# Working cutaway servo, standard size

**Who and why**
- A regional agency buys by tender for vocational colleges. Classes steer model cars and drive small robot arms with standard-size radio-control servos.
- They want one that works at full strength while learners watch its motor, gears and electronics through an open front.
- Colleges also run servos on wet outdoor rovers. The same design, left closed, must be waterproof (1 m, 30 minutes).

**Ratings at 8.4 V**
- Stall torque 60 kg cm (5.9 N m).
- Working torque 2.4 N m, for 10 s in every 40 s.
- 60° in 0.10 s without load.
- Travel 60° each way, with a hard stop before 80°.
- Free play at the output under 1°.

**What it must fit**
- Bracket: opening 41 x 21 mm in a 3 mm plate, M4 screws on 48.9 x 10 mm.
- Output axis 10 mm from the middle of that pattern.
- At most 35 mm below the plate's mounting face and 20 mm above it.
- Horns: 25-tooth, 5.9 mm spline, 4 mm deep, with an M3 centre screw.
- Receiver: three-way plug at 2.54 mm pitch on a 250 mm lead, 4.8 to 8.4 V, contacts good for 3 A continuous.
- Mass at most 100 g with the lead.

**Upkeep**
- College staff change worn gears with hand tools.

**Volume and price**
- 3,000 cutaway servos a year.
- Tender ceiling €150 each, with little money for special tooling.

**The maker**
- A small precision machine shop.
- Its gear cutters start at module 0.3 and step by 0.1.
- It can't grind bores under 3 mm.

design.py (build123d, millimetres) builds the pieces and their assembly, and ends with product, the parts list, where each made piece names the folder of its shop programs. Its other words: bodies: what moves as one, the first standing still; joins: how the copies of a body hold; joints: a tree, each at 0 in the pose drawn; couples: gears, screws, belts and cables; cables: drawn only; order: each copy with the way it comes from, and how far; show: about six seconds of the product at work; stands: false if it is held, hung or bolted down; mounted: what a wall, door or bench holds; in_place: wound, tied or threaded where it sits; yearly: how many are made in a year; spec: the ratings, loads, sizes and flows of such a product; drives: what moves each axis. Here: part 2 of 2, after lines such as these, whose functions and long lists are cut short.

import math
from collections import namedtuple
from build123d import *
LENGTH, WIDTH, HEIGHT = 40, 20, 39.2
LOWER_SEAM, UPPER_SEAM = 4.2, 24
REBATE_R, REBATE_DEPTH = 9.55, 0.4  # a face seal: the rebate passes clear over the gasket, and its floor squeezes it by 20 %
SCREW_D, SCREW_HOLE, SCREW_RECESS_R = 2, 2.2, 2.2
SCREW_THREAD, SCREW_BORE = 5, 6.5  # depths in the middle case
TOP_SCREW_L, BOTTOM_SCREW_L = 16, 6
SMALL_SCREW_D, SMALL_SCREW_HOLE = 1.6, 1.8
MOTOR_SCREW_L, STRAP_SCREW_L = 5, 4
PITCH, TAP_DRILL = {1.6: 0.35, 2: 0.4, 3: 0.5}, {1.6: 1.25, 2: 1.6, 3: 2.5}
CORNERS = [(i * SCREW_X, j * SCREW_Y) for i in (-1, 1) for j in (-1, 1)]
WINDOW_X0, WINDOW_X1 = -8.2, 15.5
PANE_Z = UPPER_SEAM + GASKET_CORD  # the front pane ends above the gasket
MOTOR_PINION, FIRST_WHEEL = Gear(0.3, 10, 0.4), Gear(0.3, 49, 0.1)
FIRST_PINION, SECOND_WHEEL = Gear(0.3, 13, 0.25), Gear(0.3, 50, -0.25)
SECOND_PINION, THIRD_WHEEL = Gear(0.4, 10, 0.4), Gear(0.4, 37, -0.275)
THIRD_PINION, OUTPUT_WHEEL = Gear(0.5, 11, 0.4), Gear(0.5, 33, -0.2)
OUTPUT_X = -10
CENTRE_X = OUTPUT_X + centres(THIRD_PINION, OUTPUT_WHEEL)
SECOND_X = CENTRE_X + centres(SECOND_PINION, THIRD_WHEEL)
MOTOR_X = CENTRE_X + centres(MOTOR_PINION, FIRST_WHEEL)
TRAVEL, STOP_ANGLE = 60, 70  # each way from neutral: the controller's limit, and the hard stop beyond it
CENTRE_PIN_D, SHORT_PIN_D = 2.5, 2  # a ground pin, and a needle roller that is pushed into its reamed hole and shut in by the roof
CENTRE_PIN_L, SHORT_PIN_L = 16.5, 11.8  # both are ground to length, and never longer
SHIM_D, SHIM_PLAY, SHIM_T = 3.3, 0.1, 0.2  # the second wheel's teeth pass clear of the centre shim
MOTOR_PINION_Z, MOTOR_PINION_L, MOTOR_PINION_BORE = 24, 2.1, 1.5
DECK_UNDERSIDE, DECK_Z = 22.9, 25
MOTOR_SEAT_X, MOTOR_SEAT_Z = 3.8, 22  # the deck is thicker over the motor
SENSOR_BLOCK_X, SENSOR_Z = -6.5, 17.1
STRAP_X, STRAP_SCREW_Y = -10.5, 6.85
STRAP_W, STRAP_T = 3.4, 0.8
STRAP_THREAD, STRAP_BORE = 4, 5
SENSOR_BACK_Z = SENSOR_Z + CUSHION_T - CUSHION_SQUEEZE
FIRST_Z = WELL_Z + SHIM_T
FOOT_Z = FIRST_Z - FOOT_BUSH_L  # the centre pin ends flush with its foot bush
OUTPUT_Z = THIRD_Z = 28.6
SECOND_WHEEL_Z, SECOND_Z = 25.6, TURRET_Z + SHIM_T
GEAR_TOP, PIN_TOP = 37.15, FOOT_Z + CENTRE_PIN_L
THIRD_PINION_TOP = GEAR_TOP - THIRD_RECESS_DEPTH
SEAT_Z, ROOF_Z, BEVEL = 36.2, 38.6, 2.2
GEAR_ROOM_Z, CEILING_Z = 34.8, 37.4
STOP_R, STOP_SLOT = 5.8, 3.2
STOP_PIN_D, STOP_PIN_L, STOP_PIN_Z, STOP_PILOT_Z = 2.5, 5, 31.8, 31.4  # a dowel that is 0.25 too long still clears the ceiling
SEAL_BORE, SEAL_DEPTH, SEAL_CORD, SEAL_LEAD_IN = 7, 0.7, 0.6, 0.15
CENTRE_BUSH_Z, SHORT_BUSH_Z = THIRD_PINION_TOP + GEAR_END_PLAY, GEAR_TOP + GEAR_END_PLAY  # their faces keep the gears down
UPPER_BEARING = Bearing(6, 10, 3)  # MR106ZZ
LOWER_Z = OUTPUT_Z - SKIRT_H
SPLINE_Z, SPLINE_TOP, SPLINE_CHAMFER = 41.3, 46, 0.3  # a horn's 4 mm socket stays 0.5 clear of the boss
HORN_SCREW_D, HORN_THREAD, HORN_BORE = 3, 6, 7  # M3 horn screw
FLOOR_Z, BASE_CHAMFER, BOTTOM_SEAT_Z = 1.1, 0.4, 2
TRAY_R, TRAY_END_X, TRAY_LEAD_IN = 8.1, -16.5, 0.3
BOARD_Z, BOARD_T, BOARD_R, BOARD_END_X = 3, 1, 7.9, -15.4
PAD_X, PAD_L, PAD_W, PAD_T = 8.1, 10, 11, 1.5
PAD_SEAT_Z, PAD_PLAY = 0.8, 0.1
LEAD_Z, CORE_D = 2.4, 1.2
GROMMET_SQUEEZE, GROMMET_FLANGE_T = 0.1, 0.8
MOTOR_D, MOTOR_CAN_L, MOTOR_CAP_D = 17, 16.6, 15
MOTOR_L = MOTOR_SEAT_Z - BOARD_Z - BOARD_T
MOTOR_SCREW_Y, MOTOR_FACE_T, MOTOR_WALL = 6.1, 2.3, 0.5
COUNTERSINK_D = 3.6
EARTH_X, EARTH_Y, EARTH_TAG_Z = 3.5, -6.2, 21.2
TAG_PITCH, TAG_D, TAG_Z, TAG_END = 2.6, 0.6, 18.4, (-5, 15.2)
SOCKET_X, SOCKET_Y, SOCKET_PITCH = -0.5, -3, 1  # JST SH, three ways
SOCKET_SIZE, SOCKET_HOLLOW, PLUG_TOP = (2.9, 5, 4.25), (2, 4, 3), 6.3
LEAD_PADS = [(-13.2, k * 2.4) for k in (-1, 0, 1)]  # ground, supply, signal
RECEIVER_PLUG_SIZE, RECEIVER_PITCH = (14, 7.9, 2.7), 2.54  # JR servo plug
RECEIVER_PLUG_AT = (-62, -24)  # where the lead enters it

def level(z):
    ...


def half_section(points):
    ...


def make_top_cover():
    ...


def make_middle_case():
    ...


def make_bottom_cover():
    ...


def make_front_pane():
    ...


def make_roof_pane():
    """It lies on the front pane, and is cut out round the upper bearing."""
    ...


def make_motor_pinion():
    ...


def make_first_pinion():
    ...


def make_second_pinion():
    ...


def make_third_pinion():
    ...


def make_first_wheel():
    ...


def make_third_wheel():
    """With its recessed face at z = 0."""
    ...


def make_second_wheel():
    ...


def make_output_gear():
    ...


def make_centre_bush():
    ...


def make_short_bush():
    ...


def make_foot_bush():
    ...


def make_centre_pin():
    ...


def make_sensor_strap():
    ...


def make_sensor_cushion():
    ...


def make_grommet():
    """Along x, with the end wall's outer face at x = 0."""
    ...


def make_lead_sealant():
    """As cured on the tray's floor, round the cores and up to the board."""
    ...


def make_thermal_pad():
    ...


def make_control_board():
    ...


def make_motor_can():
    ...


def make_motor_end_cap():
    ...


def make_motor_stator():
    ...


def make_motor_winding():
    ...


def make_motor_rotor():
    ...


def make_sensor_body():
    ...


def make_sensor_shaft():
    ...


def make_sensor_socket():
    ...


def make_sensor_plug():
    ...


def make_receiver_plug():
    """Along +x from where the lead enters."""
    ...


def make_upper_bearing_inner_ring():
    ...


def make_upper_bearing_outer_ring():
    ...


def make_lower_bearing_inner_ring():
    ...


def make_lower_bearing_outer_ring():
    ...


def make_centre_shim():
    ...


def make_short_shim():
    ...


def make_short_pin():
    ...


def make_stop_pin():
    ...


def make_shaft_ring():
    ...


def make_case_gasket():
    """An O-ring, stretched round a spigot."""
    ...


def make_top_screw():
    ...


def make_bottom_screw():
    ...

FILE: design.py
def build_cross_screw(length, head, top):
    r = SMALL_SCREW_D / 2
    with BuildPart() as screw:
        revolve(half_section([(0, top), (0, -length), (r - 0.2, -length), (r, 0.2 - length), *head]), Axis.Z)
        with BuildSketch(level(top)):
            Rectangle(1.6, 0.4)
            Rectangle(0.4, 1.6)
        extrude(amount=-0.65, mode=Mode.SUBTRACT)
    return screw.part


def make_motor_screw():
    return build_cross_screw(MOTOR_SCREW_L, [(SMALL_SCREW_D / 2, (SMALL_SCREW_D - COUNTERSINK_D) / 2), (1.5, 1.5 - COUNTERSINK_D / 2), (1.5, 0)], 0)


def make_strap_screw():
    return build_cross_screw(STRAP_SCREW_L, [(SMALL_SCREW_D / 2, 0), (1.6, 0), (1.6, 0.6), (1.4, 1), (1, 1.3)], 1.3)


# ---- Places ----
def meshed(turn, gear, mate, side):
    """The turn of mate that meshes with gear; side is 1 if mate lies on gear's +x side, else -1."""
    contact = 0 if side > 0 else 180
    return (contact + 180 + 180 / mate.teeth - (turn - contact) * gear.teeth / mate.teeth) % (360 / mate.teeth)


THIRD_TURN = meshed(0, OUTPUT_WHEEL, THIRD_PINION, 1)
SECOND_TURN = meshed(THIRD_TURN, THIRD_WHEEL, SECOND_PINION, 1)
FIRST_TURN = meshed(SECOND_TURN, SECOND_WHEEL, FIRST_PINION, -1)
MOTOR_TURN = meshed(FIRST_TURN, FIRST_WHEEL, MOTOR_PINION, 1)
BOARD_TOP = BOARD_Z + BOARD_T


def on_axis(x, z, turn=0, inverted=False):
    return Location((x, 0, z), (0, 0, turn)) * Location((0, 0, 0), (180 * inverted, 0, 0))


def lead_core(k):
    """One core of the flat 250 mm lead: from its pad, through the grommet, round in a loop to the plug."""
    x, y = LEAD_PADS[k + 1]
    way = [((x, y, BOARD_Z - CORE_D / 2), (-1, 0, 0)), ((TRAY_END_X + GROMMET_FLANGE_T, k * CORE_D, LEAD_Z), (-1, 0, 0))]
    line = [((-26.2, 0, LEAD_Z), (-1, 0, 0)), ((-35, 0, 0.7), (-1, 0, 0)), ((-48, 0, 7), (-1, 0, 0.9)), ((-72, 2, 19), (-1, 0.3, 0)), ((-92, 22, 12), (0, 1, -0.4)),
            ((-108, 42, 3), (-1, 0.3, -0.2)), ((-130, 18, 0.6), (0, -1, 0)), ((-84, -24, 0.6), (1, 0, 0))]
    for point, heading in line:
        across = Vector(heading[1], -heading[0]).normalized() * (k * CORE_D)
        way.append((tuple(Vector(point) + across), heading))
    x, y = RECEIVER_PLUG_AT
    way.append(((x + 1, y - k * RECEIVER_PITCH, RECEIVER_PLUG_SIZE[2] / 2), (1, 0, 0)))
    return [["case", point, heading] for point, heading in way]


def sensor_wire(k):
    """From a tag of the potentiometer, in a service loop, down into the plug."""
    way = [((TAG_END[0], k * TAG_PITCH, TAG_END[1]), (-1, 0, -1)), ((-9 + k, k * TAG_PITCH + 2.5, 10.5), (0, 1, -0.6)), ((-5, 6.6 - 0.9 * k, 9), (1, 0, 0.2)),
           ((SOCKET_X - 0.9 * k, 1.5, 14.5 - 0.5 * k), (0, -1, 0.3)), ((SOCKET_X, SOCKET_Y + k * SOCKET_PITCH, BOARD_TOP + PLUG_TOP), (0, 0, -1))]
    return [["case", point, heading] for point, heading in way]


if __name__ == "__main__":
    gasket = make_case_gasket()
    top_screw, bottom_screw, motor_screw, strap_screw = make_top_screw(), make_bottom_screw(), make_motor_screw(), make_strap_screw()
    assembly = Compound(children=[
        Location() * make_middle_case(),  # Middle case-1
        Location() * make_top_cover(),  # Top cover-1
        Location() * make_bottom_cover(),  # Bottom cover-1
        Location((WINDOW_X0, -WIDTH / 2, PANE_Z)) * make_front_pane(),  # Front pane-1
        Location((WINDOW_X0, -WIDTH / 2, CEILING_Z)) * make_roof_pane(),  # Roof pane-1
        *[Location((x, y, SEAT_Z)) * top_screw for x, y in CORNERS],  # Top screw
        *[Location((x, y, BOTTOM_SEAT_Z), (180, 0, 0)) * bottom_screw for x, y in CORNERS],  # Bottom screw
        *[Location((0, 0, z + REBATE_DEPTH / 2)) * gasket for z in (LOWER_SEAM, UPPER_SEAM)],  # Case gasket
        on_axis(OUTPUT_X, OUTPUT_Z) * make_output_gear(),  # Output gear-1
        on_axis(OUTPUT_X - STOP_R, STOP_PIN_Z) * make_stop_pin(),  # Stop pin-1
        on_axis(OUTPUT_X, CEILING_Z) * make_upper_bearing_inner_ring(),  # Upper bearing inner ring-1
        on_axis(OUTPUT_X, CEILING_Z) * make_upper_bearing_outer_ring(),  # Upper bearing outer ring-1
        on_axis(OUTPUT_X, LOWER_Z) * make_lower_bearing_inner_ring(),  # Lower bearing inner ring-1
        on_axis(OUTPUT_X, LOWER_Z) * make_lower_bearing_outer_ring(),  # Lower bearing outer ring-1
        on_axis(OUTPUT_X, CEILING_Z + UPPER_BEARING.width + SEAL_DEPTH - SEAL_CORD / 2) * make_shaft_ring(),  # Shaft ring-1
        on_axis(CENTRE_X, THIRD_PINION_TOP, THIRD_TURN, inverted=True) * make_third_pinion(),  # Third pinion-1
        on_axis(CENTRE_X, GEAR_TOP, THIRD_TURN, inverted=True) * make_third_wheel(),  # Third wheel-1
        on_axis(SECOND_X, SECOND_Z, SECOND_TURN) * make_second_pinion(),  # Second pinion-1
        on_axis(SECOND_X, SECOND_WHEEL_Z, SECOND_TURN) * make_second_wheel(),  # Second wheel-1
        on_axis(CENTRE_X, FIRST_Z, FIRST_TURN) * make_first_pinion(),  # First pinion-1
        on_axis(CENTRE_X, FIRST_Z, FIRST_TURN) * make_first_wheel(),  # First wheel-1
        on_axis(MOTOR_X, MOTOR_PINION_Z, MOTOR_TURN) * make_motor_pinion(),  # Motor pinion-1
        on_axis(CENTRE_X, FOOT_Z) * make_centre_pin(),  # Centre pin-1
        on_axis(SECOND_X, PIN_TOP - SHORT_PIN_L) * make_short_pin(),  # Short pin-1
        on_axis(CENTRE_X, FOOT_Z) * make_foot_bush(),  # Foot bush-1
        on_axis(CENTRE_X, CENTRE_BUSH_Z) * make_centre_bush(),  # Centre bush-1
        on_axis(SECOND_X, SHORT_BUSH_Z) * make_short_bush(),  # Short bush-1
        on_axis(CENTRE_X, THIRD_Z - SHIM_T) * make_centre_shim(),  # Centre shim-1
        on_axis(SECOND_X, SECOND_Z - SHIM_T) * make_short_shim(),  # Short shim-1
        on_axis(MOTOR_X, MOTOR_SEAT_Z) * make_motor_can(),  # Motor can-1
        on_axis(MOTOR_X, MOTOR_SEAT_Z) * make_motor_end_cap(),  # Motor end cap-1
        on_axis(MOTOR_X, MOTOR_SEAT_Z) * make_motor_stator(),  # Motor stator-1
        on_axis(MOTOR_X, MOTOR_SEAT_Z) * make_motor_winding(),  # Motor winding-1
        on_axis(MOTOR_X, MOTOR_SEAT_Z, MOTOR_TURN) * make_motor_rotor(),  # Motor rotor-1
        *[Location((MOTOR_X, s * MOTOR_SCREW_Y, DECK_Z)) * motor_screw for s in (-1, 1)],  # Motor screw
        on_axis(OUTPUT_X, SENSOR_BACK_Z) * make_sensor_body(),  # Potentiometer body-1
        on_axis(OUTPUT_X, SENSOR_BACK_Z) * make_sensor_shaft(),  # Potentiometer shaft-1
        on_axis(STRAP_X, SENSOR_Z - STRAP_T) * make_sensor_strap(),  # Sensor strap-1
        on_axis(STRAP_X, SENSOR_Z) * make_sensor_cushion(),  # Sensor cushion-1
        *[Location((STRAP_X, s * STRAP_SCREW_Y, SENSOR_Z - STRAP_T), (180, 0, 0)) * strap_screw for s in (-1, 1)],  # Strap screw
        Location((0, 0, BOARD_Z)) * make_control_board(),  # Control board-1
        Location((SOCKET_X, SOCKET_Y, BOARD_TOP)) * make_sensor_socket(),  # Sensor socket-1
        Location((SOCKET_X, SOCKET_Y, BOARD_TOP)) * make_sensor_plug(),  # Sensor plug-1
        Location((PAD_X, 0, PAD_SEAT_Z)) * make_thermal_pad(),  # Thermal pad-1
        Location((-LENGTH / 2, 0, LEAD_Z)) * make_grommet(),  # Grommet-1
        Location() * make_lead_sealant(),  # Lead sealant-1
        Location((*RECEIVER_PLUG_AT, 0)) * make_receiver_plug(),  # Receiver plug-1
    ])

ALUMINIUM = {"material": "aluminium 6061-T6", "finish": "black anodised"}
GEAR_STEEL = {"material": "stainless steel 420", "finish": "stainless steel"}
BRONZE = {"material": "phosphor bronze", "finish": "bronze"}
CLEAR = {"material": "polycarbonate", "finish": "clear plastic"}
MOTOR = f"brushless inrunner motor {MOTOR_D} x {MOTOR_L} with Hall sensors and a flatted 1.5 mm shaft, 8.4 V, 21000 rpm, 38 mN m at 10 A"
SENSOR = "servo potentiometer 5k linear, 220 degrees, 3 mm shaft with a flatted split tip"
UPPER = {"bought": "ball bearing MR106ZZ, 6 x 10 x 3", "material": "bearing steel", "finish": "steel"}
LOWER = {"bought": "ball bearing 618/5, open, 5 x 11 x 3", "material": "bearing steel", "finish": "steel"}
HARD_PIN = {"material": "hardened steel, 60 HRC", "finish": "ground steel"}
UP, DOWN = [0, 0, 1], [0, 0, -1]
OPEN = 25  # travel that takes a piece clear of the case


def copies(name, count):
    return [f"{name}-{k + 1}" for k in range(count)]


def thread(male, d, start, end):
    return {"male": male, "d": d, "pitch": PITCH[d], "from": start, "to": end}


def case_screw(length):
    return {"bought": f"button head socket screw M2 x {length}, as ISO 7380, 10.9, with a locking patch", "material": "alloy steel", "finish": "blackened steel",
            "threads": [thread(True, SCREW_D, [0, 0, 0], [0, 0, -length])]}


def hinge(name, x):
    return {"name": name, "type": "hinge", "on": "case", "moves": name, "at": [x, 0, DECK_Z], "axis": UP}


def mesh(follows, drive, pinion, wheel, between):
    return {"follows": follows, "drive": drive, "ratio": -wheel.teeth / pinion.teeth, "between": between}


def put(names, way, travel=OPEN):
    return {"put": names, "from": way, "travel": travel}


def compound_gear(name, pinion_from):
    return {"group": name.lower(), "steps": [{"put": [f"{name} wheel-1"]}, put([f"{name} pinion-1"], pinion_from, 10)]}


product = {
    "name": "Brushless RC servo, standard size, 60 kg cm, cutaway display unit",
    "yearly": 3000,
    "pieces": {
        "Top cover": {"folder": "top_cover", **ALUMINIUM},
        "Middle case": {"folder": "middle_case", **ALUMINIUM, "threads": [
            *[thread(False, SCREW_D, [x, y, z], [x, y, z + way * SCREW_THREAD]) for x, y in CORNERS for z, way in ((LOWER_SEAM, 1), (UPPER_SEAM, -1))],
            *[thread(False, SMALL_SCREW_D, [STRAP_X, s * STRAP_SCREW_Y, SENSOR_Z], [STRAP_X, s * STRAP_SCREW_Y, SENSOR_Z + STRAP_THREAD]) for s in (-1, 1)]]},
        "Bottom cover": {"folder": "bottom_cover", **ALUMINIUM},
        "Front pane": {"folder": "front_pane", **CLEAR},
        "Roof pane": {"folder": "roof_pane", **CLEAR},
        "Output gear": {"folder": "output_gear", "material": "stainless steel 420", "finish": "#6f6052 steel",
                        "threads": [thread(False, HORN_SCREW_D, [0, 0, SPLINE_TOP - OUTPUT_Z], [0, 0, SPLINE_TOP - OUTPUT_Z - HORN_THREAD])]},
        "Third wheel": {"folder": "third_wheel", **GEAR_STEEL},
        "Third pinion": {"folder": "third_pinion", **GEAR_STEEL},
        "Second wheel": {"folder": "second_wheel", **GEAR_STEEL},
        "Second pinion": {"folder": "second_pinion", **GEAR_STEEL},
        "First wheel": {"folder": "first_wheel", **GEAR_STEEL},
        "First pinion": {"folder": "first_pinion", **GEAR_STEEL},
        "Motor pinion": {"folder": "motor_pinion", **GEAR_STEEL},
        "Centre pin": {"folder": "centre_pin", "material": "bearing steel 100Cr6", "finish": "ground steel"},
        "Foot bush": {"folder": "foot_bush", **BRONZE},
        "Centre bush": {"folder": "centre_bush", **BRONZE},
        "Short bush": {"folder": "short_bush", **BRONZE},
        "Sensor strap": {"folder": "sensor_strap", "material": "stainless steel 304", "finish": "stainless steel"},
        "Sensor cushion": {"folder": "sensor_cushion", "material": "silicone", "finish": "black rubber"},
        "Grommet": {"folder": "grommet", "material": "silicone", "finish": "black rubber"},
        "Thermal pad": {"folder": "thermal_pad", "material": "silicone", "finish": "grey rubber"},  # filled to conduct heat
        "Control board": {"folder": "control_board", "material": "FR4", "finish": "#0b6b4a plastic"},
        "Motor can": {"bought": MOTOR, "material": "nickel-plated steel", "finish": "nickel", "grams": 7.5,
                      "threads": [thread(False, SMALL_SCREW_D, [0, s * MOTOR_SCREW_Y, 0], [0, s * MOTOR_SCREW_Y, -MOTOR_FACE_T]) for s in (-1, 1)]},
        "Motor end cap": {"bought": MOTOR, "material": "PPS with brass pins", "finish": "black plastic", "grams": 1.5},
        "Motor stator": {"bought": MOTOR, "material": "silicon steel", "finish": "steel", "grams": 6},
        "Motor winding": {"bought": MOTOR, "material": "copper", "finish": "copper", "grams": 4},
        "Motor rotor": {"bought": MOTOR, "material": "NdFeB magnet on a hardened steel shaft", "finish": "nickel", "grams": 3.5},
        "Potentiometer body": {"bought": SENSOR, "material": "PBT with tinned tags", "finish": "#3c4450 plastic", "grams": 1.4},
        "Potentiometer shaft": {"bought": SENSOR, "material": "stainless steel", "finish": "stainless steel", "grams": 0.8},
        "Upper bearing inner ring": {**UPPER, "grams": 0.2},
        "Upper bearing outer ring": {**UPPER, "grams": 0.5},
        "Lower bearing inner ring": {**LOWER, "grams": 0.2},
        "Lower bearing outer ring": {**LOWER, "grams": 1.0},
        "Short pin": {"bought": f"needle roller {SHORT_PIN_D} x {SHORT_PIN_L}, G2, DIN 5402", **HARD_PIN, "grams": 0.29},
        "Stop pin": {"bought": f"hardened dowel pin {STOP_PIN_D} m6 x {STOP_PIN_L}, steel, ISO 8734", **HARD_PIN, "grams": 0.19},
        "Centre shim": {"bought": "shim washer 2.6 x 3.3 x 0.2", **BRONZE, "grams": 0.006},
        "Short shim": {"bought": "shim washer 2.1 x 3.3 x 0.2", **BRONZE, "grams": 0.009},
        "Shaft ring": {"bought": "ORING 6x0.6"},
        "Case gasket": {"bought": "case seal, NBR ring of 0.5 mm cord, 96 mm round", "material": "rubber NBR", "finish": "black rubber", "grams": 0.03},
        "Lead sealant": {"bought": "RTV silicone adhesive, neutral cure, a bead", "material": "silicone", "finish": "black rubber", "grams": 0.05},
        "Top screw": case_screw(TOP_SCREW_L),
        "Bottom screw": case_screw(BOTTOM_SCREW_L),
        "Motor screw": {"bought": f"countersunk cross-recess screw M1.6 x {MOTOR_SCREW_L}, ISO 7046, with a locking patch", "material": "steel", "finish": "blackened steel",
                        "threads": [thread(True, SMALL_SCREW_D, [0, 0, -1], [0, 0, -MOTOR_SCREW_L])]},
        "Strap screw": {"bought": "ISO7045 M1.6x4"},  # with a locking patch
        "Sensor socket": {"bought": "JST SH socket BM03B-SRSS-TB, 3 ways", "material": "PA", "finish": "#d9d2c0 plastic", "grams": 0.08},
        "Sensor plug": {"bought": "JST SH plug SHR-03V-S-B, 3 ways, with crimp contacts", "material": "PBT", "finish": "white plastic", "grams": 0.05},
        "Receiver plug": {"bought": "JR servo plug, 3 ways at 2.54, on a 250 mm 22 AWG lead", "material": "PBT", "finish": "black plastic", "grams": 0.5},
    },
    "bodies": {
        "case": ["Middle case-1"],
        "output": ["Output gear-1", "Stop pin-1", "Upper bearing inner ring-1", "Lower bearing outer ring-1", "Potentiometer shaft-1"],
        "third gear": ["Third wheel-1", "Third pinion-1"],
        "second gear": ["Second wheel-1", "Second pinion-1"],
        "first gear": ["First wheel-1", "First pinion-1"],
        "rotor": ["Motor rotor-1", "Motor pinion-1"],
    },
    "joins": [
        *[[f"{name} pinion-1", f"{name} wheel-1", "press"] for name in ("First", "Second", "Third")],
        ["Motor pinion-1", "Motor rotor-1", "press"],  # a light press with the shaft's rear end backed; the flat drives it, and the chamber's roof keeps it on
        ["Stop pin-1", "Output gear-1", "press"],  # a light press; the roof keeps it in
        ["Lower bearing outer ring-1", "Output gear-1", "press"],
        ["Upper bearing outer ring-1", "Top cover-1", "press"],
        *[[name, "Top cover-1", "press"] for name in ("Centre bush-1", "Short bush-1")],
        ["Centre pin-1", "Foot bush-1", "press"],
        ["Foot bush-1", "Middle case-1", "press"],
        ["Control board-1", "Motor end cap-1", "solder"],
        ["Sensor socket-1", "Control board-1", "solder"],
        ["Sensor plug-1", "Sensor socket-1", "press"],  # held by its contacts and friction ribs, and pulled by hand
        ["Sensor cushion-1", "Sensor strap-1", "glue"],  # its silicone adhesive backing holds it until the strap is screwed down
        ["Grommet-1", "Bottom cover-1", "snap"],
        *[[name, "Top cover-1", "glue"] for name in ("Front pane-1", "Roof pane-1")],
        *[["Lead sealant-1", name, "glue"] for name in ("Bottom cover-1", "Control board-1")],
    ],
    "joints": [
        {**hinge("output", OUTPUT_X), "range": [-TRAVEL, TRAVEL]},
        hinge("third gear", CENTRE_X), hinge("second gear", SECOND_X), hinge("first gear", CENTRE_X), hinge("rotor", MOTOR_X),
    ],
    "couples": [
        mesh("third gear", "output", THIRD_PINION, OUTPUT_WHEEL, ["Third pinion-1", "Output gear-1"]),
        mesh("second gear", "third gear", SECOND_PINION, THIRD_WHEEL, ["Second pinion-1", "Third wheel-1"]),
        mesh("first gear", "second gear", FIRST_PINION, SECOND_WHEEL, ["First pinion-1", "Second wheel-1"]),
        mesh("rotor", "first gear", MOTOR_PINION, FIRST_WHEEL, ["Motor pinion-1", "First wheel-1"]),
    ],
    # Peak is stall: 38 mN m through 209 to 1, greased, at 75 % or more. Speed is without load: 0.10 s for 60 degrees.
    # Rated is a steering servo's working torque: 4 A in the winding, for 10 s in every 40. The case sheds 3.5 W, which is 1.2 N m held without a pause.
    "drives": [{"joint": "output", "by": ["Motor stator-1", "Motor rotor-1"], "rated": 2.4, "peak": 5.9, "speed": 600, "brake": False}],
    # Rails: the receiver's 4.8 to 8.4 V comes by the lead's two supply cores to J1, and through shunt R4 to the bridge; U2 makes 3.3 V, 30 mA from it.
    # U1 reads the shunt through U6 in every pulse, holds starts and reversals to 10 A, and sums the winding's heat from that current.
    # So a stall falls back after 0.3 s (a rise of 16 K) to 4 A, and 10 s later to 2 A; at 4 A the bridge is on for 40 %, and the 3 A plug carries 2.5 A rms.
    # Thermistor RT1, bonded to the motor's can, lowers these limits from 70 C on. The plug has its plus in the middle, so it does no harm when turned round.
    # Motor: three half bridges Q1 to Q6 with gate drivers U3 to U5, 10 A peak, through its phase pins M1. Hall sensors: 3.3 V and three inputs of U1, through its pins J3.
    # Potentiometer: 3.3 V, ground and U1's converter, through the three blue wires to J2. Command pulse: the lead's third core to U1's timer.
    # The motor's can is earthed by the fourth blue wire at J4. There is no brake, fan or stop button.
    "cables": [
        *[{"d": CORE_D, "finish": "black rubber", "through": lead_core(k)} for k in (-1, 0, 1)],
        *[{"d": 0.7, "finish": "#1446b4 plastic", "through": sensor_wire(k)} for k in (-1, 0, 1)],
        {"d": 0.9, "finish": "#1446b4 plastic", "through": [["case", [EARTH_X, EARTH_Y, z], DOWN] for z in (EARTH_TAG_Z, BOARD_TOP)]},
    ],
    "order": [
        {"put": ["Middle case-1"]},
        {"group": "axle", "steps": [{"put": ["Foot bush-1"]}, put(["Centre pin-1"], UP, 5)]},
        put(["@axle"], UP),
        put(["Short pin-1"], UP),
        {"group": "motor", "steps": [{"put": ["Motor can-1", "Motor end cap-1", "Motor stator-1", "Motor winding-1", "Motor rotor-1"]}, put(["Motor pinion-1"], UP, 5)]},
        put(["@motor"], DOWN),
        put(copies("Motor screw", 2), UP),
        put(["Potentiometer body-1", "Potentiometer shaft-1"], DOWN, 35),
        {"group": "strap", "steps": [{"put": ["Sensor strap-1"]}, put(["Sensor cushion-1"], UP, 5)]},
        put(["@strap"], DOWN),
        put(copies("Strap screw", 2), DOWN),
        {"group": "board", "steps": [{"put": ["Control board-1"]}, put(["Sensor socket-1"], UP, 5), put(["Sensor plug-1"], UP, 8)]},
        put(["@board"], DOWN),
        {"group": "tray", "steps": [{"put": ["Bottom cover-1"]}, put(["Grommet-1"], [-1, 0, 0], 10), put(["Thermal pad-1"], UP, 8), put(["Case gasket-1"], UP, 5)]},
        put(["@tray"], DOWN, 10),  # the lead is first threaded through the grommet and soldered to J1
        {"put": ["Lead sealant-1"], "in_place": "poured"},  # laid in the tray as it is closed, it cures in place
        put(copies("Bottom screw", 4), DOWN, 10),
        put(["Short shim-1"], UP),  # from here on, each pin, bore, shim and ring of teeth is greased as it goes in
        compound_gear("First", UP),
        put(["@first"], UP),
        {"group": "output", "steps": [{"put": ["Output gear-1"]}, put(["Stop pin-1"], UP, 15), put(["Lower bearing inner ring-1", "Lower bearing outer ring-1"], DOWN, 5)]},
        put(["@output"], UP),
        compound_gear("Second", UP),
        put(["@second"], UP),
        put(["Centre shim-1"], UP),
        compound_gear("Third", DOWN),
        put(["@third"], UP),
        put(["Case gasket-2"], UP),
        {"group": "cover", "steps": [{"put": ["Top cover-1"]}, put(["Shaft ring-1"], DOWN), put(["Upper bearing inner ring-1", "Upper bearing outer ring-1"], DOWN),
                                     put(["Centre bush-1", "Short bush-1"], DOWN),
                                     put(["Roof pane-1"], [0, -1, 0]), put(["Front pane-1"], [0, -1, 0])]},
        put(["@cover"], UP),
        put(copies("Top screw", 4), UP),
        put(["Receiver plug-1"], UP, 5),  # it comes crimped on the lead
    ],
    "show": [
        {"move": {"output": TRAVEL}, "seconds": 1.2},
        {"move": {"output": -TRAVEL}, "seconds": 2},
        {"move": {"output": TRAVEL / 2}, "seconds": 1.2},
        {"move": {"output": -TRAVEL / 3}, "seconds": 0.9},
        {"move": {"output": 0}, "seconds": 0.7},
    ],
    "stands": False,
    "mounted": ["Top cover-1"],
    "spec": {
        "grams": 86,  # of the closed servo with its lead
        "volts": 8.4,
        "loads": [{"joint": "output", "newton_metres": 5.9}],
    },
}
